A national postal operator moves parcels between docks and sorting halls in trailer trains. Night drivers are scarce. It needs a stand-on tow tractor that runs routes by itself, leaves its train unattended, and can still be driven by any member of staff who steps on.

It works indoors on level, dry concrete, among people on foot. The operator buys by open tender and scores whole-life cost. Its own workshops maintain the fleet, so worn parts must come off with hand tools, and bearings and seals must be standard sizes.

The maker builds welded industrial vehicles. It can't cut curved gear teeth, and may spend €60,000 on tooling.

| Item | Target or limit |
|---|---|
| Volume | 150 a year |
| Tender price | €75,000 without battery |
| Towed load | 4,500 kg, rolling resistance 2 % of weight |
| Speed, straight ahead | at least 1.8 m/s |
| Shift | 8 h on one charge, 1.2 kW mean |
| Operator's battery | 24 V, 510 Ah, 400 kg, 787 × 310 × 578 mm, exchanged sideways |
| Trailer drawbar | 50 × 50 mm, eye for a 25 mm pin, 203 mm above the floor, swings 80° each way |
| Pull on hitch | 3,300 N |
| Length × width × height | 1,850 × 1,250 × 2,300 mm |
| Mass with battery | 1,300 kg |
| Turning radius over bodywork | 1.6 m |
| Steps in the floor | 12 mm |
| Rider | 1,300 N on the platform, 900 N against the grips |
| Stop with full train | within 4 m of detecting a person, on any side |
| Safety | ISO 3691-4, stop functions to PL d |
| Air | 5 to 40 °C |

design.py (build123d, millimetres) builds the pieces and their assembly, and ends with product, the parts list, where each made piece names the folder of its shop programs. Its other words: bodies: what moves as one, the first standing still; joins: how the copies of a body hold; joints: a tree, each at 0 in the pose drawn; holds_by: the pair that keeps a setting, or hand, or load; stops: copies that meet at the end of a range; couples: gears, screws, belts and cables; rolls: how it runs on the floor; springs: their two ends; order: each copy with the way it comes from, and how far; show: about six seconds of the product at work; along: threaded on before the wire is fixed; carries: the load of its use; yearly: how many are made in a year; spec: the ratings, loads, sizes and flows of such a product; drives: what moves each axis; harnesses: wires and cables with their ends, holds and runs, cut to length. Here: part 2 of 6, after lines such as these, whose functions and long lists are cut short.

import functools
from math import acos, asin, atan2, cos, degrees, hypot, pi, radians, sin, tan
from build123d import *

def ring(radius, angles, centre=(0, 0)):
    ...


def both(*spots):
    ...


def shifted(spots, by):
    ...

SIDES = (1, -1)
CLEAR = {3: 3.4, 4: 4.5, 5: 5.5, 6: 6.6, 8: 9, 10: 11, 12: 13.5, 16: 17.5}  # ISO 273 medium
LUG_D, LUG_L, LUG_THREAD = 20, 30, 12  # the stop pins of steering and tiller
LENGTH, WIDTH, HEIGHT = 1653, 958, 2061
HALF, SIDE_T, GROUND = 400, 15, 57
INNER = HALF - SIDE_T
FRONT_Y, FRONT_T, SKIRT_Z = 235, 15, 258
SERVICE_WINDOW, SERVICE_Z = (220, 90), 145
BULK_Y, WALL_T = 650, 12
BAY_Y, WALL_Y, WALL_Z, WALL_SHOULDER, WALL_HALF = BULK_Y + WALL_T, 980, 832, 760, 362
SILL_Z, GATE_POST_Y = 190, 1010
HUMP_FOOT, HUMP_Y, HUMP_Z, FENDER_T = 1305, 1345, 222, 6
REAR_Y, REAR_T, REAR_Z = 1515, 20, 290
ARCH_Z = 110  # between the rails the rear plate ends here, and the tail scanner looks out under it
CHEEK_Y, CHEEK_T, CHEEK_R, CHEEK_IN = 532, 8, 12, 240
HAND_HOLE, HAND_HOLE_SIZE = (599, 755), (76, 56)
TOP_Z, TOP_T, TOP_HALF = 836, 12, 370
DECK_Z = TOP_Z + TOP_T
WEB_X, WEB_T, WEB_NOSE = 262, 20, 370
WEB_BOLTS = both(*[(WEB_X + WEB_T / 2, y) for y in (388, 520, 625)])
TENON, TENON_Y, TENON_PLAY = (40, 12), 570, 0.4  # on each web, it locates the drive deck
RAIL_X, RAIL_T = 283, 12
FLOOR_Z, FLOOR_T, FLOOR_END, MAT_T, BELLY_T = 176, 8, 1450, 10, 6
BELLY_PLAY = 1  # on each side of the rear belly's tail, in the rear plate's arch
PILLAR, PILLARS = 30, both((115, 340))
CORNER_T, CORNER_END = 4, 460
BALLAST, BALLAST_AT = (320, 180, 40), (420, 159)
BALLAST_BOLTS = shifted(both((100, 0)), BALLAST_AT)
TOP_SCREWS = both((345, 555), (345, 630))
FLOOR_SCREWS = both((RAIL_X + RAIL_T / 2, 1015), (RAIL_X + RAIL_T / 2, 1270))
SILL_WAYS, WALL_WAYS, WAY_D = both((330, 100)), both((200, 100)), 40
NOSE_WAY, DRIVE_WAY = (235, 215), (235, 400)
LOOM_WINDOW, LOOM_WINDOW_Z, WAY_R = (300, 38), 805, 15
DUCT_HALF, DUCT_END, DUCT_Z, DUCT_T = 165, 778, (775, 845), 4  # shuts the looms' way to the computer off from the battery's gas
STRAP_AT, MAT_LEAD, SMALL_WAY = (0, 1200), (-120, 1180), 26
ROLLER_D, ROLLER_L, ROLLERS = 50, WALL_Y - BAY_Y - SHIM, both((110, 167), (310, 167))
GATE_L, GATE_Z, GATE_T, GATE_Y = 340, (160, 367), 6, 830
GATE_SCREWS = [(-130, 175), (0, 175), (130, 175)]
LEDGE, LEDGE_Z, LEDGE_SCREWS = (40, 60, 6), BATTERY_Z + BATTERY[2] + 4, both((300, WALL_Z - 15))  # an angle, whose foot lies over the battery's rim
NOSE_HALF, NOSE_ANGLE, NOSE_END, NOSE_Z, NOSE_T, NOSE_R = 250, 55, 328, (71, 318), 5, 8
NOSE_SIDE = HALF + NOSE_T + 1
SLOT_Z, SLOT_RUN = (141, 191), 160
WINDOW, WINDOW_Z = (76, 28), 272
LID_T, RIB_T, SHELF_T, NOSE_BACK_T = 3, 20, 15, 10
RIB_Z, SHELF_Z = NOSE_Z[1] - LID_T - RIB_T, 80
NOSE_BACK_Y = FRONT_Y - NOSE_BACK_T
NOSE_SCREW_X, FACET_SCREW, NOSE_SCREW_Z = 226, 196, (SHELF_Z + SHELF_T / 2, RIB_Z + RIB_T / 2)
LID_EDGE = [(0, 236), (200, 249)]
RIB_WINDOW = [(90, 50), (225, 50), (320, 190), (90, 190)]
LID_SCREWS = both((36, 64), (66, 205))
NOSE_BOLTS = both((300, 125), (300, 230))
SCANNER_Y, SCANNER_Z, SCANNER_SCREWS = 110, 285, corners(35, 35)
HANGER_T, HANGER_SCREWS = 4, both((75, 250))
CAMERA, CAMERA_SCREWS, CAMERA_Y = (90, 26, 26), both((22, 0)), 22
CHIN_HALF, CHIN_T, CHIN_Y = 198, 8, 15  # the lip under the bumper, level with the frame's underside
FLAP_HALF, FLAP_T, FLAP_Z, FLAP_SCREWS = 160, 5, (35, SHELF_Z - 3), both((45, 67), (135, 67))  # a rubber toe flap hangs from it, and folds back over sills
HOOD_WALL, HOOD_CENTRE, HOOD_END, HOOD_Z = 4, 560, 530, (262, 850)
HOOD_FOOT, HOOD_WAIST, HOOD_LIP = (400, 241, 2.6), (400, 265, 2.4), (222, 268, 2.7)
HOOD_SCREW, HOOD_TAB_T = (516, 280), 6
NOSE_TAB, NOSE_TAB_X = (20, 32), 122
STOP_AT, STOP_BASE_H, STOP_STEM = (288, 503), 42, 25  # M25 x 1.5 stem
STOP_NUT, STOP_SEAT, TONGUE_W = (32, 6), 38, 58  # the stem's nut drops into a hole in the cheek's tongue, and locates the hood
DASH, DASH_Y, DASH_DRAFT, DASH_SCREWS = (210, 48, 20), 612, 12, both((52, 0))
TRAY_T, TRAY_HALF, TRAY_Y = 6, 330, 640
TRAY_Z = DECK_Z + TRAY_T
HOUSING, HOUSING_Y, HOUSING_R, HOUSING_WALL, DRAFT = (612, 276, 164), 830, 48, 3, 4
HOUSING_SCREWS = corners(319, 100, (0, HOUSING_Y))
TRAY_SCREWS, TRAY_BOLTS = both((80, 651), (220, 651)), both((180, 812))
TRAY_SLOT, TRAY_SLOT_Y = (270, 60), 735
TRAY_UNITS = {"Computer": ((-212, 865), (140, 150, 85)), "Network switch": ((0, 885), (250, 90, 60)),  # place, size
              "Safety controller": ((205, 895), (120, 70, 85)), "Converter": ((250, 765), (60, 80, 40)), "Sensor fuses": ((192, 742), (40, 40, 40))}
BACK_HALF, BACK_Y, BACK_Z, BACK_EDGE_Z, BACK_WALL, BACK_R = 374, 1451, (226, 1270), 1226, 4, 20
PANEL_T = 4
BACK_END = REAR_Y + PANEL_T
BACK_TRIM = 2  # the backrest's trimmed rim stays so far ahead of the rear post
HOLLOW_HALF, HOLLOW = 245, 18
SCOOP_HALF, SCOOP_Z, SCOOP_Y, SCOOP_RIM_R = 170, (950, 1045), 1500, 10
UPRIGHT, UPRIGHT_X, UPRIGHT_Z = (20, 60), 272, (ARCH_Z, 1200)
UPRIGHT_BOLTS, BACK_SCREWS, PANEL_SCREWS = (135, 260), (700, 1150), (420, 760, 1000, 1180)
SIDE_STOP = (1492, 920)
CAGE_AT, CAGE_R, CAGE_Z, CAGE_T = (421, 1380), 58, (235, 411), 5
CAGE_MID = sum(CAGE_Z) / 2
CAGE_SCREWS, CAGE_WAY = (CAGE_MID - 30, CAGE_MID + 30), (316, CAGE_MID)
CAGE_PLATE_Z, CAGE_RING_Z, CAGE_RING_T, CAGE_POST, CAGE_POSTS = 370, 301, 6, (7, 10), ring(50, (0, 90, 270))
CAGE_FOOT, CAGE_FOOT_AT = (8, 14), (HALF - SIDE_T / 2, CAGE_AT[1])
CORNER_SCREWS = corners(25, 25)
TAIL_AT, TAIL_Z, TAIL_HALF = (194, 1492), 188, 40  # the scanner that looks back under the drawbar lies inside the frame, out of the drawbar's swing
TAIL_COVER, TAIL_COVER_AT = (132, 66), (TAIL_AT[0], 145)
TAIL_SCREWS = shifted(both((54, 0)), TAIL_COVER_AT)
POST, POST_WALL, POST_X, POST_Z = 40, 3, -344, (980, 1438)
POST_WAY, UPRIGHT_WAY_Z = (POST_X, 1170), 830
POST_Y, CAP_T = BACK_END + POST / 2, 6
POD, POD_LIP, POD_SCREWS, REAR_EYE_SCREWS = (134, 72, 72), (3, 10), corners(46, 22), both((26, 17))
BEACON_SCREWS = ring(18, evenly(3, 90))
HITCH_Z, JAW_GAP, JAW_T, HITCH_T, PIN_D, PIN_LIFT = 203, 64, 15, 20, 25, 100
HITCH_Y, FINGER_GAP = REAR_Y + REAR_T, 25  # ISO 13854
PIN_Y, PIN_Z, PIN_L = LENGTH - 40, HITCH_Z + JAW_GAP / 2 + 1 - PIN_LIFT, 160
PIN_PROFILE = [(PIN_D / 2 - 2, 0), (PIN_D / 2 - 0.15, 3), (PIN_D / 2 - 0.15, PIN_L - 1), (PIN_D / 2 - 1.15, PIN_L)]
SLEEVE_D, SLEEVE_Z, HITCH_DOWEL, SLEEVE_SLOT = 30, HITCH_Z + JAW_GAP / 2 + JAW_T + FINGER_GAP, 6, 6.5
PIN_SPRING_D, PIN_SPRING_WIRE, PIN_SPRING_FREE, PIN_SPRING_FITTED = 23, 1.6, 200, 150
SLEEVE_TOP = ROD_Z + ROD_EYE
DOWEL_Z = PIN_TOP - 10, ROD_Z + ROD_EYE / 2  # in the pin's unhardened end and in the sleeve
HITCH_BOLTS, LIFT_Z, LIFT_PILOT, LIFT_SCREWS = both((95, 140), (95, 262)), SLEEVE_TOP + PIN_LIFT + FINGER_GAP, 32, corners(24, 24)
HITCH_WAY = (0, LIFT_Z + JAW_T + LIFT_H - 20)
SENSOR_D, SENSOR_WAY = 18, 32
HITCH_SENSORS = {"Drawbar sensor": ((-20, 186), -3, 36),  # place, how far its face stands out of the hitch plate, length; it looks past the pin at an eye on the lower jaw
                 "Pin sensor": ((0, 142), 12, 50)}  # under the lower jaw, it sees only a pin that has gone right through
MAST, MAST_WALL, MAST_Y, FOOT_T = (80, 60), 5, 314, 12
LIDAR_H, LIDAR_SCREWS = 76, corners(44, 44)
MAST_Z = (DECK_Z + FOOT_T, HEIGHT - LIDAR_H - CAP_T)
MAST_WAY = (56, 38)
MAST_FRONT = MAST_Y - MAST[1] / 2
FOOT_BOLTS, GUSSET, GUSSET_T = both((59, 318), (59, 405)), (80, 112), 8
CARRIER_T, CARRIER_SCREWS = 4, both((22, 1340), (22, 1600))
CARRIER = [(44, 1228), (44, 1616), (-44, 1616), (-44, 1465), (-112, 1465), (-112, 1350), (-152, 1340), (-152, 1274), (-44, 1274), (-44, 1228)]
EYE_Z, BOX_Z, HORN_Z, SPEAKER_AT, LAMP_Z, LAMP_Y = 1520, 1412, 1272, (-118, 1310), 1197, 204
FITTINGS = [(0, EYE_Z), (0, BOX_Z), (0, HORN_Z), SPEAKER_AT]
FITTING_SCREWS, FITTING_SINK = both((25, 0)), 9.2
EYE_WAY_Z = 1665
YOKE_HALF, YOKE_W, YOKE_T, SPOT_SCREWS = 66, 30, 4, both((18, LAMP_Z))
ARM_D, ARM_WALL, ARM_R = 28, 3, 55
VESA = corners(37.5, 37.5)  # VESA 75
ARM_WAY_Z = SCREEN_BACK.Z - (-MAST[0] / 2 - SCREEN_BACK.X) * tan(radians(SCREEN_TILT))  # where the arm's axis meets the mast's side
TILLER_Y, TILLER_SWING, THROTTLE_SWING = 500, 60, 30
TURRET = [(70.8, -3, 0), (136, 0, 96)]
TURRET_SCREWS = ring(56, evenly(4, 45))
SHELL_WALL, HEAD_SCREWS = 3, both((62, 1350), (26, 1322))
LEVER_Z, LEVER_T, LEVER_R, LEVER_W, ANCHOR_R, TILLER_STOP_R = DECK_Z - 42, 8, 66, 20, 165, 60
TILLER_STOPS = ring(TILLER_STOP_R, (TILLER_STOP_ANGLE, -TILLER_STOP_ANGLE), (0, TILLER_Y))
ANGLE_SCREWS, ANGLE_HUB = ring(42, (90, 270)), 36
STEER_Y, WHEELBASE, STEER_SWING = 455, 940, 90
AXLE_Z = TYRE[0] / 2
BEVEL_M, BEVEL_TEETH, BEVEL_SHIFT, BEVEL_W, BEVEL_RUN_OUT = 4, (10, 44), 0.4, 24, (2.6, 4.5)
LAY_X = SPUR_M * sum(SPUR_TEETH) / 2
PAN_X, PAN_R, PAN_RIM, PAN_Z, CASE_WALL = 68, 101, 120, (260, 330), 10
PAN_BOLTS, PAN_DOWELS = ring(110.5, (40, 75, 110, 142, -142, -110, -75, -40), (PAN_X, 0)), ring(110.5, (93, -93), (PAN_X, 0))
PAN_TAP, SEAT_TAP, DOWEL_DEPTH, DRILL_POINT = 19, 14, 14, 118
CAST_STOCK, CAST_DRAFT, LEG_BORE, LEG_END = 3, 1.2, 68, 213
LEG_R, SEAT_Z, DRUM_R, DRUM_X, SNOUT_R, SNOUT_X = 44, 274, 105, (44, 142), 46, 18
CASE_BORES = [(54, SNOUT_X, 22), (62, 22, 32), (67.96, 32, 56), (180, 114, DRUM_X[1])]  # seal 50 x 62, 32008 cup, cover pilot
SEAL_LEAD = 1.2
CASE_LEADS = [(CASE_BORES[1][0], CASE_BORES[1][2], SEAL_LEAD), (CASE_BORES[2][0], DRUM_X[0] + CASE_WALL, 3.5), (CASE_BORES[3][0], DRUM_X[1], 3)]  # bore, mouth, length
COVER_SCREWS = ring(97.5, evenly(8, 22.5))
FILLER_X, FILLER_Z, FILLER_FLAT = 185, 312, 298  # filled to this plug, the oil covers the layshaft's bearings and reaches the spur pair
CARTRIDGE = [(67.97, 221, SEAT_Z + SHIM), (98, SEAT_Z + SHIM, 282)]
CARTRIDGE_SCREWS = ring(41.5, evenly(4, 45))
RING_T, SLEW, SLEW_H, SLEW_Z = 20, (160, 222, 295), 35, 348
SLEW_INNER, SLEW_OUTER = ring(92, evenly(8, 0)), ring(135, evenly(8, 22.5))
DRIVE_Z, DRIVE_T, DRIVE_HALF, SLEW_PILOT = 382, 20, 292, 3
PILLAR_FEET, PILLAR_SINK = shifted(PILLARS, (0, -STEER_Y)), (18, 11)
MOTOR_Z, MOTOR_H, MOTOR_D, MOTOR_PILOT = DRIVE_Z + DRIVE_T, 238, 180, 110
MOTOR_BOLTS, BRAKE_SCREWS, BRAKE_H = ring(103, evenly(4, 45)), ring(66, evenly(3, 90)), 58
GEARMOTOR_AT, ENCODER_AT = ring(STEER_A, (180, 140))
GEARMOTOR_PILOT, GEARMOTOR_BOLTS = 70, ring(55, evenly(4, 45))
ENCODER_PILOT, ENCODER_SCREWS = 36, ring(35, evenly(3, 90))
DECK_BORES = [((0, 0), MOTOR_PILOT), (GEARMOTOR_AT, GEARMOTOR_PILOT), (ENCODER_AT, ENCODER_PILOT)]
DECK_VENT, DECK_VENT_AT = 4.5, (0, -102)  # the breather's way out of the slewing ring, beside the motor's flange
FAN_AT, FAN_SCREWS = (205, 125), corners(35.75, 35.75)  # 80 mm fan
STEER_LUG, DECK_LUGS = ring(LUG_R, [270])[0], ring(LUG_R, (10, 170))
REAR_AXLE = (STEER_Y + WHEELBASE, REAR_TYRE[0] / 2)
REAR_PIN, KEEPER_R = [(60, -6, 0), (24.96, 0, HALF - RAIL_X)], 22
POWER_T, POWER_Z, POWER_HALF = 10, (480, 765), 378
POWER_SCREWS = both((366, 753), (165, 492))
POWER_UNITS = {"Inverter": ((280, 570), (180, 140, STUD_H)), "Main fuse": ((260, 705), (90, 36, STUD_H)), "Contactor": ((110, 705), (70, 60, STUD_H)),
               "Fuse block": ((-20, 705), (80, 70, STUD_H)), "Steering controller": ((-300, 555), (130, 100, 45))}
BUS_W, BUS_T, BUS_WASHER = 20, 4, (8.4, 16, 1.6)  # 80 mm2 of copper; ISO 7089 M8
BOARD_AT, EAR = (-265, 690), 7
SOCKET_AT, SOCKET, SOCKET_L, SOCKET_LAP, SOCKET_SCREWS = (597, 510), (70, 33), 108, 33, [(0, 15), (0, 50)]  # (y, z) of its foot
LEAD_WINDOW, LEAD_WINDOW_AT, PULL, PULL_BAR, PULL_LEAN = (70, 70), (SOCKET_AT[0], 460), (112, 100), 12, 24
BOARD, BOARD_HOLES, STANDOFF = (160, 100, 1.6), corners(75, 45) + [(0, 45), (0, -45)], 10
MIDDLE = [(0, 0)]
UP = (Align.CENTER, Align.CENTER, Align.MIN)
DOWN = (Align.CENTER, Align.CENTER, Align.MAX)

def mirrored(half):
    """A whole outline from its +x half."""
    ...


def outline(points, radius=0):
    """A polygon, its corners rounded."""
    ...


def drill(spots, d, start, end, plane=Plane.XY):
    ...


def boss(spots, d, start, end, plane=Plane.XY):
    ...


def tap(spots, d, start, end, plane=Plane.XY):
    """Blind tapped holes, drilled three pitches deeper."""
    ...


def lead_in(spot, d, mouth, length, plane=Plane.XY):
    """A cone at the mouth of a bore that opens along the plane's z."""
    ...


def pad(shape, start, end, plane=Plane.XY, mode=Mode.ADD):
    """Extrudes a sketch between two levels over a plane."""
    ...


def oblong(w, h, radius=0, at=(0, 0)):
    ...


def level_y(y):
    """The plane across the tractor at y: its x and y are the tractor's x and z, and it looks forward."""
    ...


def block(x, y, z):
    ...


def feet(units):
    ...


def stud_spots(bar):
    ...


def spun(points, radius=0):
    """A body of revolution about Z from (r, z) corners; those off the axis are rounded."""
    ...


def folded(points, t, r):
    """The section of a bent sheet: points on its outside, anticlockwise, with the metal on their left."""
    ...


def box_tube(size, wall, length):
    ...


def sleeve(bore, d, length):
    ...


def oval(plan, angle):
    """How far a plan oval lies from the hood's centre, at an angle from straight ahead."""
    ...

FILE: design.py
@functools.cache
def backrest_body(wall=0):
    """The backrest one wall inside its skin, lying on its back: y is the height, z = 0 its rear edge."""
    deep, lean = BACK_END - BACK_Y - wall, tan(radians(DRAFT))
    crown = (BACK_HALF ** 2 + (BACK_Z[1] - BACK_EDGE_Z) ** 2) / 2 / (BACK_Z[1] - BACK_EDGE_Z)
    hollow = (HOLLOW_HALF ** 2 + HOLLOW ** 2) / 2 / HOLLOW
    with BuildPart() as part:
        with Locations((0, BACK_Z[1] - crown, -20)):
            Cone(crown - wall + 20 * lean, crown - wall - deep * lean, deep + 20, align=UP)
        with BuildSketch(Plane.XY.offset(-20)):
            with Locations((0, BACK_Z[0] - 60)):
                Rectangle(2 * (BACK_HALF - wall + 20 * lean), BACK_Z[1], align=(Align.CENTER, Align.MIN))
        extrude(amount=deep + 20, taper=DRAFT, mode=Mode.INTERSECT)
        fillet(part.edges().filter_by(lambda e: e.center().Y > BACK_Z[0] and e.length < 2 * deep + 40), BACK_R + 10 - wall)
        with Locations((0, 0, BACK_END - BACK_Y - HOLLOW + hollow)):
            Cylinder(hollow + wall, 4 * BACK_Z[1], rotation=(90, 0, 0), mode=Mode.SUBTRACT)
        fillet(part.edges().filter_by(Axis.Y).filter_by(lambda e: abs(e.center().X) < BACK_HALF - 50), 200 - wall)
        fillet(part.edges().filter_by(lambda e: e.bounding_box().min.Z > deep / 2 and e.center().Y > BACK_Z[0] and (e.center().Y > BACK_EDGE_Z - 40 or abs(e.center().X) > BACK_HALF - 30)), BACK_R - wall)
        add(backrest_scoop(wall), mode=Mode.SUBTRACT)
        fillet(part.edges(Select.NEW), SCOOP_RIM_R - wall)
    return part.part


def backrest_scoop(wall):
    """The dish that takes the rider's back, with a long ramp at its foot."""
    floor, deep = BACK_END - SCOOP_Y, SCOOP_Y - BACK_Y - HOLLOW
    ramp, flank, flare, top = (SCOOP_Z[1] - SCOOP_Z[0]) / deep, 1.2, 2.5, BACK_EDGE_Z - 40
    with BuildPart() as part:
        for z in (-wall, 2 * deep):
            side, foot, corner = (z * slope + wall * hypot(1, slope) for slope in (flank, ramp, flare))
            with BuildSketch(Plane.XY.offset(floor + z)) as section:
                add(outline(mirrored([(SCOOP_HALF - 35 + side, SCOOP_Z[1] - foot), (SCOOP_HALF - 35 + side, top + side)])))
                fillet(section.vertices().group_by(Axis.Y)[0], 20 + corner)
                fillet(section.vertices().group_by(Axis.Y)[-1], 20 + side)
        loft(ruled=True)
        fillet(part.edges().group_by(Axis.Z)[0], 10 + wall)
    return part.part


def side_stop_plane(side):
    """The backrest's edge at a stop button, z outward, in the backrest's own frame."""
    z = BACK_END - SIDE_STOP[0]
    return Plane((side * (BACK_HALF - z * tan(radians(DRAFT))), SIDE_STOP[1], z), (0, 1, 0), (side * cos(radians(DRAFT)), 0, sin(radians(DRAFT))))


def make_backrest():
    with BuildPart() as part:
        add(backrest_body())
        add(block((-HALF, HALF), (BACK_Z[0], HEIGHT), (BACK_TRIM, 100)), mode=Mode.INTERSECT)
        add(backrest_body(BACK_WALL), mode=Mode.SUBTRACT)
        drill(both(*[(UPRIGHT_X, z) for z in CAGE_SCREWS + BACK_SCREWS]), 7, 50, 80)
        drill(both(CAGE_WAY), SMALL_WAY, 50, 80)
        for side in SIDES:
            drill(MIDDLE, 22.5, -10, 2, side_stop_plane(side))
    return part.part


# ---------------------------------------------------------------- welded frame
def make_side_plate():
    with BuildPart() as part:
        with BuildSketch(Plane.YZ):
            add(outline([(FRONT_Y, GROUND), (REAR_Y, GROUND), (REAR_Y, HUMP_Z), (HUMP_Y, HUMP_Z), (HUMP_FOOT, SILL_Z), (GATE_POST_Y, SILL_Z),
                         (GATE_POST_Y, GATE_Z[1]), (WALL_Y, GATE_Z[1]), (WALL_Y, SILL_Z), (BAY_Y, SILL_Z), (BAY_Y, SKIRT_Z), (FRONT_Y, SKIRT_Z)], 3))
        extrude(amount=SIDE_T)
        drill([REAR_AXLE], 25, 0, SIDE_T, Plane.YZ)
        drill(shifted(GATE_SCREWS, (GATE_Y, 0)), 8, 0, SIDE_T, Plane.YZ)
        tap([(SIDE_T / 2, CAGE_FOOT_AT[1])], 6, HUMP_Z, HUMP_Z - 15)
    return part.part


def make_front_plate():
    with BuildPart() as part:
        with BuildSketch(Plane.XZ):
            add(outline(mirrored([(INNER, GROUND), (INNER, SKIRT_Z)])))
            add(oblong(*SERVICE_WINDOW, WAY_R, (0, SERVICE_Z)), mode=Mode.SUBTRACT)
        extrude(amount=FRONT_T)
        drill(NOSE_BOLTS, 12, 0, FRONT_T, Plane.XZ)
        drill([NOSE_WAY], WAY_D, 0, FRONT_T, Plane.XZ)
    return part.part


def make_bulkhead():
    under, edge = TOP_Z - CHEEK_T, HALF - CHEEK_T
    with BuildPart() as part:
        with BuildSketch(Plane.XZ):
            add(outline(mirrored([(INNER, GROUND), (INNER, SKIRT_Z), (edge, SKIRT_Z), (edge, under - CHEEK_R), (edge - CHEEK_R, under),
                                  (CHEEK_IN - 2, under), (CHEEK_IN - 2, TOP_Z)])))
            add(oblong(*LOOM_WINDOW, WAY_R, (0, LOOM_WINDOW_Z)), mode=Mode.SUBTRACT)
        extrude(amount=WALL_T)
        drill(SILL_WAYS, WAY_D, 0, WALL_T, Plane.XZ)
        drill(ROLLERS, CLEAR[8], 0, WALL_T, Plane.XZ)
        drill(POWER_SCREWS, 8, 0, WALL_T, Plane.XZ)
    return part.part


def make_loom_duct():
    """A trough behind the bulkhead's window; the computer tray is its lid."""
    low, high = DUCT_Z
    with BuildPart() as part:
        pad(folded([(-DUCT_HALF, high), (-DUCT_HALF, low), (DUCT_HALF, low), (DUCT_HALF, high)], DUCT_T, DUCT_T), 0, DUCT_END - BAY_Y, level_y(DUCT_END))
    return part.part


def make_duct_end():
    with BuildPart() as part:
        with BuildSketch(Plane.XZ) as sketch:
            add(outline(mirrored([(DUCT_HALF, z) for z in DUCT_Z])))
            fillet(sketch.vertices().group_by(Axis.Y)[0], 2 * DUCT_T)
        extrude(amount=DUCT_T)
    return part.part


def make_battery_wall():
    with BuildPart() as part:
        with BuildSketch(Plane.XZ) as sketch:
            add(outline(mirrored([(INNER, GROUND), (INNER, GATE_Z[1]), (HALF, GATE_Z[1]), (HALF, WALL_SHOULDER), (WALL_HALF, WALL_SHOULDER), (WALL_HALF, WALL_Z)])))
            fillet([v for v in sketch.vertices() if v.Y > GATE_Z[1] + 1], 8)
        extrude(amount=WALL_T)
        drill(WALL_WAYS, WAY_D, 0, WALL_T, Plane.XZ)
        drill(ROLLERS, CLEAR[8], 0, WALL_T, Plane.XZ)
        drill(TRAY_BOLTS + LEDGE_SCREWS, 8, 0, WALL_T, Plane.XZ)
    return part.part


def make_rear_plate():
    with BuildPart() as part:
        with BuildSketch(Plane.XZ):
            add(outline(mirrored([(RAIL_X, ARCH_Z), (RAIL_X, GROUND), (HALF - 8, GROUND), (HALF - 8, HUMP_Z), (BACK_HALF - 8, HUMP_Z), (BACK_HALF - 8, REAR_Z)]), 3))
            add(oblong(2 * TAIL_HALF + 4, 2 * (TAIL_Z + 2 * CAGE_T - ARCH_Z), 8, (TAIL_AT[0], ARCH_Z)), mode=Mode.SUBTRACT)
        extrude(amount=REAR_T)
        drill(HITCH_BOLTS, 16, 0, REAR_T, Plane.XZ)
        drill([at for at, _, _ in HITCH_SENSORS.values()], SENSOR_WAY, 0, REAR_T, Plane.XZ)
        drill(TAIL_SCREWS, 8, 0, REAR_T, Plane.XZ)
        drill(both(*[(UPRIGHT_X, z) for z in UPRIGHT_BOLTS]), CLEAR[10], 0, REAR_T, Plane.XZ)
    return part.part


def cheek(side):
    """The drive bay's flank, folded in at the top; its tongue carries the hood under a stop button."""
    with BuildPart() as part:
        pad(folded([(HALF, SKIRT_Z), (HALF, TOP_Z), (CHEEK_IN, TOP_Z)], CHEEK_T, CHEEK_R), 0, BAY_Y - CHEEK_Y, level_y(BAY_Y))
        with BuildSketch(Plane.XY.offset(TOP_Z)):
            SlotCenterPoint((STOP_AT[0], CHEEK_Y), STOP_AT, TONGUE_W)
        extrude(amount=-CHEEK_T)
        with BuildSketch(Plane.YZ.offset(HALF)):
            with Locations(HAND_HOLE):
                SlotOverall(*HAND_HOLE_SIZE, rotation=90)
        extrude(amount=-CHEEK_T, mode=Mode.SUBTRACT)
        drill([STOP_AT], STOP_SEAT, TOP_Z - CHEEK_T, TOP_Z)
        drill(TOP_SCREWS[::2], 8, TOP_Z - CHEEK_T, TOP_Z)
        if side < 0:
            mirror(about=Plane.YZ, mode=Mode.REPLACE)
            pad(oblong(*LEAD_WINDOW, WAY_R, LEAD_WINDOW_AT), -HALF, CHEEK_T - HALF, Plane.YZ, Mode.SUBTRACT)
            drill(shifted(SOCKET_SCREWS, SOCKET_AT), 6, -HALF, CHEEK_T - HALF, Plane.YZ)
    return part.part


def make_left_cheek():
    return cheek(1)


def make_right_cheek():
    return cheek(-1)


def make_hood_tab():
    with BuildPart() as part:
        Box(20, 2 * (HOOD_SCREW[1] - SKIRT_Z), HOOD_TAB_T, align=DOWN)
        Hole(3)
    return part.part


def make_nose_tab():
    """Backs the hood's foot, so that a push can't bring its nose to the ring gear."""
    with BuildPart() as part:
        pad(oblong(*NOSE_TAB, 4), 0, HOOD_TAB_T)
    return part.part


def make_drive_web():
    with BuildPart() as part:
        with BuildSketch(Plane.YZ):
            add(outline([(FRONT_Y + FRONT_T, GROUND), (BULK_Y, GROUND), (BULK_Y, DRIVE_Z), (WEB_NOSE, DRIVE_Z), (WEB_NOSE - 40, SKIRT_Z), (FRONT_Y + FRONT_T, SKIRT_Z)]))
            add(oblong(TENON[0], 2 * TENON[1], 4, (TENON_Y, DRIVE_Z)))
        extrude(amount=WEB_T)
        drill(BALLAST_BOLTS, CLEAR[16], 0, WEB_T, Plane.YZ)
        tap([(WEB_T / 2, y) for _, y in WEB_BOLTS[::2]], 12, DRIVE_Z, DRIVE_Z - 28)
    return part.part


def make_corner_plate():
    """Closes the frame's corner beside the hood."""
    with BuildPart() as part:
        Box(INNER - WEB_X - WEB_T, CORNER_END - FRONT_Y - FRONT_T, CORNER_T, align=(Align.MIN, Align.MIN, Align.MAX))
    return part.part


def make_drive_deck():
    """Carries the slewing ring below, and both motors above; its origin is on the steering axis."""
    with BuildPart() as part:
        with BuildSketch():
            add(outline(mirrored([(130, -160), (DRIVE_HALF, WEB_NOSE - STEER_Y), (DRIVE_HALF, BULK_Y - STEER_Y - 2)])))
            with Locations(*both((DRIVE_HALF, TENON_Y - STEER_Y))):
                Rectangle(2 * (DRIVE_HALF - WEB_X + TENON_PLAY), TENON[0] + TENON_PLAY, mode=Mode.SUBTRACT)
        extrude(amount=DRIVE_T)
        drill(shifted(WEB_BOLTS, (0, -STEER_Y)), CLEAR[12], 0, DRIVE_T)
        drill(PILLAR_FEET, CLEAR[10], 0, DRIVE_T)
        drill(PILLAR_FEET, PILLAR_SINK[0], 0, PILLAR_SINK[1])
        drill(MIDDLE, SLEW[2], 0, SLEW_PILOT)
        for spot, d in DECK_BORES:
            drill([spot], d, 0, DRIVE_T)
        drill([(DRIVE_WAY[0], DRIVE_WAY[1] - STEER_Y)], WAY_D, 0, DRIVE_T)
        drill([DECK_VENT_AT], DECK_VENT, 0, DRIVE_T)
        drill([FAN_AT], 72, 0, DRIVE_T)
        drill(shifted(FAN_SCREWS, FAN_AT), 4, 0, DRIVE_T)
        drill(SLEW_OUTER, CLEAR[12], 0, DRIVE_T)
        drill(MOTOR_BOLTS, 10, 0, DRIVE_T)
        drill(shifted(GEARMOTOR_BOLTS, GEARMOTOR_AT), 8, 0, DRIVE_T)
        drill(shifted(ENCODER_SCREWS, ENCODER_AT), 5, 0, DRIVE_T)
        drill(DECK_LUGS, LUG_THREAD, 0, DRIVE_T)
    return part.part


def make_pillar():
    high = TOP_Z - MOTOR_Z
    with BuildPart() as part:
        Box(PILLAR, PILLAR, high, align=UP)
        tap(MIDDLE, 10, high, high - 22)
        tap(MIDDLE, 10, 0, 24)
    return part.part


def make_rail():
    with BuildPart() as part:
        with BuildSketch(Plane.YZ):
            add(outline([(WALL_Y + WALL_T, GROUND), (REAR_Y, GROUND), (REAR_Y, HUMP_Z - FENDER_T), (HUMP_Y + 5, HUMP_Z - FENDER_T),
                         (HUMP_FOOT - 5, FLOOR_Z), (WALL_Y + WALL_T, FLOOR_Z)]))
        extrude(amount=RAIL_T)
        drill([REAR_AXLE], 25, 0, RAIL_T, Plane.YZ)
        drill([(REAR_AXLE[0], REAR_AXLE[1] + KEEPER_R)], 6, 0, RAIL_T, Plane.YZ)
        tap([(RAIL_T / 2, y) for _, y in FLOOR_SCREWS[::2]], 6, FLOOR_Z, FLOOR_Z - 15)
    return part.part


def make_fender():
    with BuildPart() as part:
        with BuildSketch(Plane.YZ):
            add(folded([(REAR_Y, HUMP_Z), (HUMP_Y, HUMP_Z), (HUMP_FOOT - 5, SILL_Z - 4)], FENDER_T, 8))
        extrude(amount=INNER - RAIL_X)
    return part.part


def make_bay_belly():
    with BuildPart() as part:
        Box(2 * INNER, WALL_Y - BAY_Y, BELLY_T, align=UP)
        drill(both((80, 0)), 20, 0, BELLY_T)  # drains
    return part.part


def make_rear_belly():
    tail, shoulder = RAIL_X - BELLY_PLAY, REAR_Y - BELLY_T
    with BuildPart() as part:
        with BuildSketch():
            add(outline(mirrored([(RAIL_X, WALL_Y + WALL_T), (RAIL_X, shoulder), (tail, shoulder + BELLY_PLAY), (tail, HITCH_Y)])))
        extrude(amount=BELLY_T)
        drill([STRAP_AT], 6, 0, BELLY_T)
    return part.part


# ---------------------------------------------------------------- bolted to the frame
def make_ballast():
    with BuildPart() as part:
        with BuildSketch(Plane.YZ):
            add(oblong(*BALLAST[:2], 12))
        extrude(amount=BALLAST[2])
        drill(shifted(BALLAST_BOLTS, (-BALLAST_AT[0], -BALLAST_AT[1])), 16, 0, BALLAST[2], Plane.YZ)
    return part.part


def make_floor_plate():
    with BuildPart() as part:
        with BuildSketch():
            add(outline(mirrored([(INNER - 1, WALL_Y + WALL_T + 1), (INNER - 1, HUMP_FOOT - 9), (RAIL_X - 1, HUMP_FOOT - 9), (RAIL_X - 1, FLOOR_END)]), 4))
        extrude(amount=FLOOR_T)
        drill(FLOOR_SCREWS, CLEAR[6], 0, FLOOR_T)
        drill([MAT_LEAD], 24, 0, FLOOR_T)
    return part.part


def make_battery_gate():
    with BuildPart() as part:
        with BuildSketch(Plane.YZ):
            add(outline(mirrored([(GATE_L / 2, z) for z in GATE_Z]), 8))
            with Locations((0, GATE_Z[1] - 55)):
                SlotOverall(80, 26, mode=Mode.SUBTRACT)
        extrude(amount=GATE_T)
        drill(GATE_SCREWS, CLEAR[8], 0, GATE_T, Plane.YZ)
    return part.part


def make_battery_stop():
    foot, high, t = LEDGE
    with BuildPart() as part:
        pad(outline([(0, 0), (foot, 0), (foot, t), (t, t), (t, high), (0, high)]), -WALL_HALF, WALL_HALF, Plane.YZ)
        drill(shifted(LEDGE_SCREWS, (0, -LEDGE_Z)), CLEAR[8], -t, 0, Plane.XZ)
    return part.part


def make_top_deck():
    """Closes the hood's opening, and carries mast and tiller."""
    with BuildPart() as part:
        with BuildSketch():
            with BuildLine():
                nose = [ring(oval(HOOD_LIP, a) - 8, [a - 90], (0, HOOD_CENTRE))[0] for a in range(-90, 91, 10)]
                for k in range(0, len(nose) - 1, 2):
                    ThreePointArc(*nose[k:k + 3])
                Line(nose[0], nose[-1])
            make_face()
            add(outline(mirrored([(TOP_HALF, CHEEK_Y + 1), (TOP_HALF, BAY_Y)]), 10))
            add(oblong(*MAST_WAY, 12, (0, MAST_Y)), mode=Mode.SUBTRACT)
        extrude(amount=TOP_T)
        drill(TOP_SCREWS + shifted(TURRET_SCREWS, (0, TILLER_Y)), CLEAR[8], 0, TOP_T)
        drill(PILLARS, CLEAR[10], 0, TOP_T)
        drill(FOOT_BOLTS, 12, 0, TOP_T)
        drill([(0, TILLER_Y)], TURRET[0][0] + 0.2, 0, TOP_T)
        drill(shifted(ANGLE_SCREWS, (0, TILLER_Y)), 4, 0, TOP_T)
        drill(TILLER_STOPS, LUG_THREAD, 0, TOP_T)
        drill([(ANCHOR_R, TILLER_Y)], 8, 0, TOP_T)
        drill(TRAY_SCREWS, 6, 0, TOP_T)
        drill(shifted(DASH_SCREWS, (0, DASH_Y)), 4, 0, TOP_T)
    return part.part


def make_dash_cover():
    """The low console behind the tiller; its two screws sit in wells."""
    wide, deep, high = DASH
    with BuildPart() as part:
        for wall, mode in ((0, Mode.ADD), (SHELL_WALL, Mode.SUBTRACT)):
            with BuildSketch():
                RectangleRounded(wide - 2 * wall, deep - 2 * wall, 12 - wall)
            extrude(amount=high - wall, taper=DASH_DRAFT, mode=mode)
        fillet(part.edges().group_by(Axis.Z)[-1], 3)
        boss(DASH_SCREWS, 14 + 2 * SHELL_WALL, 0, high - 1)
        drill(DASH_SCREWS, 14, SHELL_WALL, high)
        drill(DASH_SCREWS, CLEAR[4], 0, high)
    return part.part


def make_computer_tray():
    rear = WALL_Y + WALL_T + TRAY_T
    with BuildPart() as part:
        pad(folded([(rear, TRAY_BOLTS[0][1] - 18), (rear, TRAY_Z), (TRAY_Y, TRAY_Z)], TRAY_T, TRAY_T), -TRAY_HALF, TRAY_HALF, Plane.YZ)
        with BuildSketch(Plane.XY.offset(DECK_Z)):
            add(oblong(*TRAY_SLOT, WAY_R, (0, TRAY_SLOT_Y)))
        extrude(amount=TRAY_T, mode=Mode.SUBTRACT)
        drill(TRAY_SCREWS, CLEAR[6], DECK_Z, TRAY_Z)
        drill(HOUSING_SCREWS + feet(TRAY_UNITS), 5, DECK_Z, TRAY_Z)
        drill(TRAY_BOLTS, CLEAR[8], 0, TRAY_T, level_y(rear))
    return part.part


def make_power_panel():
    """Aluminium heat spreader on the bulkhead."""
    with BuildPart() as part:
        with BuildSketch(Plane.XZ):
            add(outline(mirrored([(POWER_HALF, z) for z in POWER_Z]), 6))
        extrude(amount=POWER_T)
        drill(POWER_SCREWS, CLEAR[8], 0, POWER_T, Plane.XZ)
        drill(feet(POWER_UNITS), 5, 0, POWER_T, Plane.XZ)
        drill(shifted(BOARD_HOLES, BOARD_AT), 3, 0, POWER_T, Plane.XZ)
    return part.part


def bus_bar(name):
    """A flat strip from stud to stud, running upright first and then across."""
    spots = stud_spots(name)
    with BuildPart() as part:
        with BuildSketch() as sketch:
            for (x0, z0), (x1, z1) in zip(spots, spots[1:]):
                add(oblong(BUS_W, abs(z1 - z0) + BUS_W, 0, (x0, (z0 + z1) / 2)))
                add(oblong(abs(x1 - x0) + BUS_W, BUS_W, 0, ((x0 + x1) / 2, z1)))
            fillet(sketch.vertices(), BUS_T)
        extrude(amount=BUS_T)
        drill(spots, CLEAR[8], 0, BUS_T)
    return part.part


def make_supply_bar():
    return bus_bar("Supply bar")


def make_drive_bar():
    return bus_bar("Drive bar")


def make_interface_board():
    with BuildPart() as part:
        Box(*BOARD, align=UP)
        drill(BOARD_HOLES, 3.2, 0, BOARD[2])
    return part.part


# ---------------------------------------------------------------- bumper
def nose_plan(inset, end):
    """The +x half of the bumper's plan, inset from its outside."""
    slant = radians(NOSE_ANGLE)
    corner, side = NOSE_HALF - inset * tan(slant / 2), NOSE_SIDE - inset
    return [(corner, inset), (side, inset + (side - corner) * tan(slant)), (side, end)]


def facet(side, run):
    """The plane of a slanted bumper face, at a distance along it from the corner."""
    way = Vector(side * cos(radians(NOSE_ANGLE)), sin(radians(NOSE_ANGLE)), 0)
    return Plane(Vector(side * NOSE_HALF, 0, 0) + way * run, way * side, (way * side).cross(Vector(0, 0, 1)))


def nose_screw_planes():
    return [Plane((x, 0, 0), (1, 0, 0), (0, -1, 0)) for x in (-NOSE_SCREW_X, 0, NOSE_SCREW_X)] + [facet(side, FACET_SCREW) for side in SIDES]


def make_bumper_face():
    half = nose_plan(0, NOSE_END)
    with BuildPart() as part:
        pad(folded([(-x, y) for x, y in half[::-1]] + half, NOSE_T, NOSE_R), NOSE_Z[0], NOSE_Z[1] - LID_T)
        ends = [tuple(facet(1, SLOT_RUN).from_local_coords((0, 0, out)))[:2] for out in (30, -30)]
        pad(outline(mirrored([(NOSE_SIDE, -10)] + ends)), *SLOT_Z, mode=Mode.SUBTRACT)
        pad(oblong(*WINDOW, 6, (0, WINDOW_Z)), -NOSE_T, 0, Plane.XZ, Mode.SUBTRACT)
        for plane in nose_screw_planes():
            drill([(0, z) for z in NOSE_SCREW_Z], CLEAR[6], -NOSE_T, 0, plane)
    return part.part


def nose_former():
    """The plan of the plates that the bumper's face is screwed to, clear of its bends."""
    (x, y), end = nose_plan(NOSE_T, NOSE_BACK_Y)[0], HALF - 2
    with BuildSketch() as sketch:
        add(outline(mirrored([(x, y), (end, y + (end - x) * tan(radians(NOSE_ANGLE))), (end, NOSE_BACK_Y)])))
        fillet(sketch.vertices().group_by(Axis.Y)[0], 2 * NOSE_R)
    return sketch.sketch


def make_bumper_shelf():
    with BuildPart() as part:
        with BuildSketch():
            add(nose_former())
        extrude(amount=SHELF_T)
        for plane in nose_screw_planes():
            tap([(0, SHELF_T / 2)], 6, 1 - NOSE_T, -NOSE_T - 14, plane)
    return part.part


def make_bumper_rib():
    with BuildPart() as part:
        with BuildSketch():
            add(nose_former())
            for side in SIDES:
                add(outline([(side * x, y) for x, y in RIB_WINDOW], 15), mode=Mode.SUBTRACT)
        extrude(amount=RIB_T)
        drill(LID_SCREWS, 6, 0, RIB_T)
        for plane in nose_screw_planes():
            tap([(0, RIB_T / 2)], 6, 1 - NOSE_T, -NOSE_T - 14, plane)
    return part.part


def make_bumper_back():
    with BuildPart() as part:
        with BuildSketch(Plane.XZ):
            add(outline(mirrored([(HALF - 2, SHELF_Z), (HALF - 2, RIB_Z + RIB_T)])))
            add(oblong(*SERVICE_WINDOW, WAY_R, (0, SERVICE_Z)), mode=Mode.SUBTRACT)
        extrude(amount=NOSE_BACK_T)
        drill(NOSE_BOLTS, CLEAR[12], 0, NOSE_BACK_T, Plane.XZ)
        drill(HANGER_SCREWS, 8, 0, NOSE_BACK_T, Plane.XZ)
        drill([NOSE_WAY], WAY_D, 0, NOSE_BACK_T, Plane.XZ)
    return part.part


def make_bumper_chin():
    with BuildPart() as part:
        with BuildSketch(Plane.XZ) as sketch:
            add(outline(mirrored([(CHIN_HALF, GROUND), (CHIN_HALF, SHELF_Z)])))
            fillet(sketch.vertices().group_by(Axis.Y)[0], 3)
        extrude(amount=CHIN_T)
        drill(FLAP_SCREWS, 6, 0, CHIN_T, Plane.XZ)
    return part.part


def make_toe_flap():
    with BuildPart() as part:
        with BuildSketch(Plane.XZ):
            add(outline(mirrored([(FLAP_HALF, z) for z in FLAP_Z]), 3))
        extrude(amount=FLAP_T)
        drill(FLAP_SCREWS, CLEAR[6], 0, FLAP_T, Plane.XZ)
    return part.part

def make_bumper_lid():
    half = nose_plan(0, NOSE_END)
    with BuildPart() as part:
        with BuildSketch():
            with BuildLine():
                rim = FilletPolyline(*[(-x, y) for x, y in half[::-1]], *half, radius=NOSE_R + NOSE_T)
                middle = ThreePointArc((-LID_EDGE[1][0], LID_EDGE[1][1]), *LID_EDGE)
                for end, way in ((0, -1), (1, 1)):
                    TangentArc(middle @ end, rim @ end, tangent=(middle % end) * way)
            make_face()
        extrude(amount=LID_T)
        drill(LID_SCREWS, CLEAR[6], 0, LID_T)
    return part.part


def make_scanner_hanger():
    top, wide, nose = SCANNER_Z + HANGER_T, HANGER_SCREWS[0][0] + 16, CAMERA_Y - 12
    with BuildPart() as part:
        pad(folded([(NOSE_BACK_Y, HANGER_SCREWS[0][1] - 25), (NOSE_BACK_Y, top), (nose, top)], HANGER_T, HANGER_T), -wide, wide, Plane.YZ)
        pad(outline(mirrored([(40, nose), (wide, NOSE_BACK_Y - 40), (wide, NOSE_BACK_Y)])), 0, top, mode=Mode.INTERSECT)
        drill(shifted(SCANNER_SCREWS, (0, SCANNER_Y)), CLEAR[5], SCANNER_Z, top)
        drill(shifted(CAMERA_SCREWS, (0, CAMERA_Y)), CLEAR[4], SCANNER_Z, top)
        drill(HANGER_SCREWS, CLEAR[8], 0, HANGER_T, level_y(NOSE_BACK_Y))
    return part.part


# ---------------------------------------------------------------- backrest frame, cages, rear post, hitch
def make_upright():
    with BuildPart() as part:
        pad(oblong(*UPRIGHT), *UPRIGHT_Z)
        face = UPRIGHT[1] / 2
        tap([(0, z) for z in CAGE_SCREWS + BACK_SCREWS], 6, face, face - 15, Plane.XZ)
        tap([(0, z) for z in PANEL_SCREWS], 6, -face, 15 - face, Plane.XZ)
        tap([(0, z) for z in UPRIGHT_BOLTS], 10, -face, 24 - face, Plane.XZ)
        drill([(5, z) for z in (CAGE_MID, UPRIGHT_WAY_Z, SIDE_STOP[1])], 24, -UPRIGHT[0], UPRIGHT[0], Plane.YZ)
    return part.part


def make_back_panel():
    half, shoulder, foot = BACK_HALF - 7, BACK_EDGE_Z - 6, REAR_Z + 1
    with BuildPart() as part:
        with BuildSketch(Plane.XZ) as sketch:
            with BuildLine():
                Polyline((-half, shoulder), (-half, foot), (half, foot), (half, shoulder))
                ThreePointArc((half, shoulder), (0, BACK_Z[1] - 7), (-half, shoulder))
            make_face()
            fillet(sketch.vertices().group_by(Axis.Y)[-1], BACK_R + 4)
        extrude(amount=PANEL_T)
        drill(both(*[(UPRIGHT_X, z) for z in PANEL_SCREWS]), CLEAR[6], 0, PANEL_T, Plane.XZ)
        drill([POST_WAY, HITCH_WAY], SMALL_WAY, 0, PANEL_T, Plane.XZ)
    return part.part


def make_rear_post():
    with BuildPart() as part:
        add(box_tube((POST, POST), POST_WALL, POST_Z[1] - POST_Z[0]))
        drill([(0, POST_WAY[1] - POST_Z[0])], SMALL_WAY, 0, POST, Plane.XZ)
    return part.part


def make_post_cap():
    with BuildPart() as part:
        pad(oblong(POD[0] - 16, POD[1], 8), 0, CAP_T)
        pad(oblong(POST - 8, POST - 8, 4), 0, CAP_T, mode=Mode.SUBTRACT)
        drill(POD_SCREWS + REAR_EYE_SCREWS, CLEAR[4], 0, CAP_T)
    return part.part


def make_camera_pod():
    wide, deep, high = POD
    with BuildPart() as part:
        for wall, mode in ((0, Mode.ADD), (SHELL_WALL, Mode.SUBTRACT)):
            for z, w in ((0, wide - 16), (high - wall, wide)):
                with BuildSketch(Plane.XY.offset(z)):
                    RectangleRounded(w - 2 * wall, deep - 2 * wall, 8 - wall)
            loft(mode=mode)
        with BuildSketch(Plane.XY.offset(high)):  # the lip round its top
            RectangleRounded(wide + 2 * POD_LIP[0], deep + 2 * POD_LIP[0], 8 + POD_LIP[0])
            RectangleRounded(wide - 3 * SHELL_WALL, deep - 3 * SHELL_WALL, 8 - SHELL_WALL, mode=Mode.SUBTRACT)
        extrude(amount=-POD_LIP[1])
        fillet(part.edges().group_by(Axis.Z)[-1], 2)
        boss(POD_SCREWS, 11, 0, high - 1)
        drill(POD_SCREWS, 3.2, 0, 16)
        drill(MIDDLE, 22.5, high - 5, high)
        drill(BEACON_SCREWS, CLEAR[4], high - 5, high)
        drill([(0, 24)], 26, -deep, -deep / 4, Plane.XZ)
    return part.part


def make_scanner_cage():
    """A folded C with round cheeks; turned over, it serves on the other side."""
    web, half = BACK_Y - CAGE_AT[1], (CAGE_Z[1] - CAGE_Z[0]) / 2
    with BuildPart() as part:
        pad(folded([(0, -half), (web, -half), (web, half), (0, half)], CAGE_T, CAGE_T), -CAGE_R + 4, 0, Plane.YZ)
        for z in (-half, half - CAGE_T):
            boss(MIDDLE, 2 * CAGE_R, z, z + CAGE_T)
        tip = UPRIGHT_X - 16 - CAGE_AT[0]
        pad(outline([(tip, -46), (-10, -70), (-10, 70), (tip, 46)], 8), 0, CAGE_T, level_y(web))
        drill(CAGE_POSTS + [(CAGE_FOOT_AT[0] - CAGE_AT[0], 0)], CLEAR[6], -half, half)
        drill([(UPRIGHT_X - CAGE_AT[0], z - CAGE_MID) for z in CAGE_SCREWS], CLEAR[6], 0, CAGE_T, level_y(web))
        drill([(CAGE_WAY[0] - CAGE_AT[0], 0)], SMALL_WAY, 0, CAGE_T, level_y(web))
    return part.part


def make_scanner_plate():
    with BuildPart() as part:
        Cylinder(CAGE_R, CAGE_T, align=UP)
        drill(CAGE_POSTS, CLEAR[6], 0, CAGE_T)
        drill(CORNER_SCREWS, CLEAR[5], 0, CAGE_T)
    return part.part


def make_guard_ring():
    with BuildPart() as part:
        Cylinder(CAGE_R, CAGE_RING_T, align=UP)
        Hole(40)
        drill(CAGE_POSTS, 6, 0, CAGE_RING_T)
    return part.part


def make_long_cage_post():
    return sleeve(*CAGE_POST, CAGE_PLATE_Z - CAGE_RING_Z - CAGE_RING_T)


def make_short_cage_post():
    return sleeve(*CAGE_POST, CAGE_Z[1] - CAGE_PLATE_Z - 2 * CAGE_T)


def make_cage_foot():
    return sleeve(*CAGE_FOOT, CAGE_Z[0] - HUMP_Z)


def make_tail_bracket():
    """Its shelf carries the rearward scanner in through the rear plate's notch, and its face closes the notch."""
    (x, y), face, top = TAIL_AT, HITCH_Y + CAGE_T, TAIL_Z + CAGE_T
    with BuildPart() as part:
        pad(folded([(face, TAIL_COVER_AT[1]), (face, top), (y - TAIL_HALF + 2, top)], CAGE_T, CAGE_T), x - TAIL_HALF, x + TAIL_HALF, Plane.YZ)
        fillet(part.edges().filter_by(Axis.Z).group_by(Axis.Y)[0], 12)
        pad(oblong(*TAIL_COVER, 8, TAIL_COVER_AT), 0, CAGE_T, level_y(face))
        drill(shifted(CORNER_SCREWS, TAIL_AT), CLEAR[5], TAIL_Z, top)
        drill(TAIL_SCREWS, CLEAR[8], 0, CAGE_T, level_y(face))
    return part.part


def make_hitch_plate():
    with BuildPart() as part:
        with BuildSketch(Plane.XZ):
            add(outline(mirrored([(125, ARCH_Z), (125, 292), (65, 325), (65, LIFT_Z + 30)]), 12))
        extrude(amount=HITCH_T)
        drill(HITCH_BOLTS, CLEAR[16], 0, HITCH_T, Plane.XZ)
        drill([at for at, _, _ in HITCH_SENSORS.values()], SENSOR_D, 0, HITCH_T, Plane.XZ)
    return part.part


def hitch_tongue():
    root, nose = HITCH_Y + HITCH_T - PIN_Y, LENGTH - PIN_Y
    with BuildSketch() as sketch:
        add(outline(mirrored([(52, root), (40, nose)])))
        fillet(sketch.vertices().group_by(Axis.Y)[-1], 24)
    return sketch.sketch


def make_hitch_jaw():
    with BuildPart() as part:
        extrude(hitch_tongue(), amount=JAW_T)
        Hole(PIN_D / 2)
    return part.part


def make_hitch_shelf():
    with BuildPart() as part:
        extrude(hitch_tongue(), amount=JAW_T)
        Hole(LIFT_PILOT / 2)
        drill(LIFT_SCREWS, 6, 0, JAW_T)
    return part.part


def make_hitch_pin():
    with BuildPart() as part:
        add(spun([(0, 0), *PIN_PROFILE, (0, PIN_L)]))
        drill([(0, DOWEL_Z[0] - PIN_Z)], HITCH_DOWEL, -PIN_D, PIN_D, Plane.YZ)
    return part.part


def make_pin_sleeve():
    """Its slots let the pin stand still through the actuator's whole stroke."""
    with BuildPart() as part:
        boss(MIDDLE, SLEEVE_D, SLEEVE_Z, SLEEVE_TOP)
        drill(MIDDLE, PIN_D, SLEEVE_Z, SLEEVE_TOP)
        with BuildSketch(Plane.YZ):
            with Locations((0, DOWEL_Z[0] + PIN_LIFT / 2)):
                SlotOverall(PIN_LIFT + HITCH_DOWEL, SLEEVE_SLOT, rotation=90)
        extrude(amount=SLEEVE_D, both=True, mode=Mode.SUBTRACT)
        drill([(0, DOWEL_Z[1])], HITCH_DOWEL, -SLEEVE_D, SLEEVE_D, Plane.YZ)
    return part.part


def make_pin_spring():
    return sleeve(PIN_SPRING_D - 2 * PIN_SPRING_WIRE, PIN_SPRING_D, PIN_SPRING_FITTED)


# ---------------------------------------------------------------- mast and screen arm
def make_mast():
    front = Plane((0, -MAST[1] / 2, -MAST_Z[0]), (1, 0, 0), (0, -1, 0))
    with BuildPart() as part:
        add(box_tube(MAST, MAST_WALL, MAST_Z[1] - MAST_Z[0]))
        drill(CARRIER_SCREWS + SPOT_SCREWS, 5, -MAST_WALL, 0, front)
        drill([(0, BOX_Z), (0, EYE_WAY_Z)], SMALL_WAY, -MAST_WALL, 0, front)
        drill([(0, ARM_WAY_Z - MAST_Z[0])], ARM_D - 2 * ARM_WALL, -MAST[0] / 2, 0, Plane.YZ)
    return part.part


def make_mast_foot():
    with BuildPart() as part:
        with BuildSketch():
            add(outline(mirrored([(45, MAST_FRONT - 7), (78, MAST_FRONT + 8), (78, 428)]), 6))
            add(oblong(*MAST_WAY, 12, (0, MAST_Y)), mode=Mode.SUBTRACT)
        extrude(amount=FOOT_T)
        drill(FOOT_BOLTS, CLEAR[12], 0, FOOT_T)
    return part.part


def make_mast_gusset():
    with BuildPart() as part:
        with BuildSketch(Plane.YZ):
            add(outline([(8, 0), (GUSSET[0], 0), (GUSSET[0], 8), (8, GUSSET[1]), (0, GUSSET[1]), (0, 8)]))
        extrude(amount=GUSSET_T / 2, both=True)
    return part.part


def make_mast_cap():
    with BuildPart() as part:
        pad(oblong(108, 108, 10), 0, CAP_T)
        Hole(15)
        drill(LIDAR_SCREWS, 5, 0, CAP_T)
    return part.part


def make_sensor_carrier():
    with BuildPart() as part:
        with BuildSketch(Plane.XZ):
            add(outline(CARRIER, 12))
        extrude(amount=CARRIER_T)
        drill(CARRIER_SCREWS, CLEAR[5], 0, CARRIER_T, Plane.XZ)
        drill([(0, BOX_Z)], SMALL_WAY, 0, CARRIER_T, Plane.XZ)
        with Locations(*[Plane((x, 0, z), z_dir=(0, 1, 0)) for at in FITTINGS for x, z in shifted(FITTING_SCREWS, at)]):
            CounterSinkHole(CLEAR[4] / 2, FITTING_SINK / 2, counter_sink_angle=90)  # ISO 10642 M4
    return part.part


def make_lamp_bracket():
    """The yoke in which the spot lamp tilts."""
    out, pivot = YOKE_HALF + YOKE_T, [(LAMP_Y, LAMP_Z)]
    with BuildPart() as part:
        pad(folded(mirrored([(out, LAMP_Y), (out, MAST_FRONT)]), YOKE_T, YOKE_T), LAMP_Z - YOKE_W / 2, LAMP_Z + YOKE_W / 2)
        for side in SIDES:
            boss(pivot, YOKE_W, side * YOKE_HALF, side * out, Plane.YZ)
        drill(pivot, CLEAR[8], -out, out, Plane.YZ)
        drill(SPOT_SCREWS, CLEAR[5], 0, YOKE_T, level_y(MAST_FRONT))
    return part.part


def tube_along(path, d, wall=0):
    with BuildPart() as part:
        with BuildSketch(Plane(path @ 0, z_dir=path % 0)):
            Circle(d / 2)
            if wall:
                Circle(d / 2 - wall, mode=Mode.SUBTRACT)
        sweep(path=path)
    return part.part


def make_screen_arm():
    """A straight tube, sawn at a slant to lie against the mast's side."""
    display = Plane(DISPLAY)
    with BuildPart() as part:
        boss(MIDDLE, ARM_D, -HALF, -CAP_T, display)
        drill(MIDDLE, ARM_D - 2 * ARM_WALL, -HALF, -CAP_T, display)
        add(block((-MAST[0] / 2, HALF), (0, 2 * MAST_Y), (0, HEIGHT)), mode=Mode.SUBTRACT)
    return part.part


def make_screen_plate():
    with BuildPart() as part:
        pad(oblong(95, 95, 10), -CAP_T, 0)
        Hole(ARM_D / 2 - ARM_WALL)
        drill(VESA, CLEAR[4], -CAP_T, 0)
    return part.part


# ---------------------------------------------------------------- drive unit
AXLE_PLANE = Plane((0, 0, AXLE_Z), (0, 1, 0), (1, 0, 0))
DRUM = Plane((0, 0, AXLE_Z), (0, 0, -1), (1, 0, 0))
CONE_DISTANCE = BEVEL_M * hypot(*BEVEL_TEETH) / 2


def drafted(profile, radius=0):
    """A drum from its (r, z) wall, rounded at its foot; both ends are ridged along the parting, y = 0, for draft."""
    (_, low), (_, high), reach = profile[0], profile[-1], max(r for r, _ in profile) + 1
    ridge = reach * tan(radians(CAST_DRAFT))
    with BuildPart() as part:
        add(spun([(0, low - 10), (profile[0][0], low - 10), *profile[1:-1], (profile[-1][0], high + 10), (0, high + 10)]))
        with BuildSketch(Plane.YZ) as section:
            add(outline(mirrored([(0, low - ridge), (reach, low), (reach, high), (0, high + ridge)])))
            fillet([v for v in section.vertices() if abs(v.X) < 0.01], 100)
        extrude(amount=reach, both=True, mode=Mode.INTERSECT)
        if radius:
            fillet([e for e in part.edges() if e.geom_type != GeomType.LINE and e.center().Z < low + 1], radius)
    return part.part


def case_outside():
    """The casting: a pan for the spur pair, an oval leg for the layshaft, a drum for the crown wheel."""
    wall, s = PAN_R + CASE_WALL, CAST_STOCK
    on_snout = lambda p: abs(hypot(p.Y, p.Z - AXLE_Z) - SNOUT_R) < 0.01 and abs(p.X - DRUM_X[0]) < 5
    with BuildPart() as part:
        add(Pos(PAN_X, 0) * drafted([(wall, PAN_Z[0]), (wall, PAN_Z[1] - 42), (PAN_RIM, PAN_Z[1] - 28), (PAN_RIM, PAN_Z[1] + s)], 12))
        add(DRUM * drafted([(DRUM_R, DRUM_X[0]), (DRUM_R, DRUM_X[1] + s)], 8))
        add(DRUM * drafted([(SNOUT_R, SNOUT_X - s), (SNOUT_R, DRUM_X[0] + 5)], 3))
        fillet([e for e in part.edges() if on_snout(e @ 0.5)], 4)
        with BuildSketch(Plane.XY.offset(AXLE_Z + 60)):
            with Locations((LAY_X, 0)):
                Ellipse(LEG_R, LEG_R + 6)
        extrude(amount=PAN_Z[0] + 5 - AXLE_Z - 60)
        fillet([e for face in part.faces().filter_by(GeomType.EXTRUSION) for e in face.edges() if e.geom_type != GeomType.LINE], 4)
    return part.part


def case_core():
    """The sand core with its three prints."""
    s, mouth, room = CAST_STOCK, CASE_BORES[3][0] / 2 - CAST_STOCK, DRUM_R - CASE_WALL
    with BuildPart() as part:
        add(Pos(PAN_X, 0) * drafted([(PAN_R, PAN_Z[0] + CASE_WALL), (PAN_R, PAN_Z[1] + 40)], 5))
        drill([(LAY_X, 0)], CARTRIDGE[1][0] + 4, PAN_Z[0], SEAT_Z + s)
        fillet([e for e in part.edges(Select.LAST) if e.geom_type != GeomType.LINE and e.center().Z < SEAT_Z], 3)
        add(DRUM * drafted([(room, DRUM_X[0] + CASE_WALL), (room, DRUM_X[1] - 34), (mouth, DRUM_X[1] - 20), (mouth, DRUM_X[1] + 40)], 4))
        add(DRUM * drafted([(CASE_BORES[0][0] / 2 - s, x) for x in (SNOUT_X - 40, LAY_X)]))
        boss([(LAY_X, 0)], LEG_BORE - 2 * s, AXLE_Z + 70, SEAT_Z + 10)
    return part.part


def make_gear_case():
    with BuildPart() as part:
        add(case_outside())
        add(case_core(), mode=Mode.SUBTRACT)
        drill([(PAN_X, 0)], 3 * PAN_RIM, PAN_Z[1], PAN_Z[1] + 20)
        drill([(LAY_X, 0)], CARTRIDGE[1][0] + 10, SEAT_Z, SEAT_Z + 10)
        drill([(LAY_X, 0)], LEG_BORE, LEG_END, SEAT_Z)
        drill(MIDDLE, 2 * DRUM_R + 4, DRUM_X[1], DRUM_X[1] + 20, AXLE_PLANE)
        drill(MIDDLE, 3 * SNOUT_R, 0, SNOUT_X, AXLE_PLANE)
        for d, start, end in CASE_BORES:
            drill(MIDDLE, d, start, end, AXLE_PLANE)
        for seat in CASE_LEADS:
            lead_in((0, 0), *seat, AXLE_PLANE)
        lead_in((LAY_X, 0), LEG_BORE, SEAT_Z, SEAL_LEAD)
        add(block((FILLER_X, FILLER_X + 20), (-40, 40), (FILLER_FLAT, PAN_Z[1])), mode=Mode.SUBTRACT)
        drill([(0, FILLER_Z)], 12, LAY_X, FILLER_X, Plane.YZ)
        tap(PAN_BOLTS, 8, PAN_Z[1], PAN_Z[1] - PAN_TAP)
        drill(PAN_DOWELS, 10, PAN_Z[1] - DOWEL_DEPTH, PAN_Z[1])
        tap(shifted(CARTRIDGE_SCREWS, (LAY_X, 0)), 6, SEAT_Z, SEAT_Z - SEAT_TAP)
        tap(COVER_SCREWS, 6, DRUM_X[1], DRUM_X[1] - SEAT_TAP, AXLE_PLANE)
    return part.part
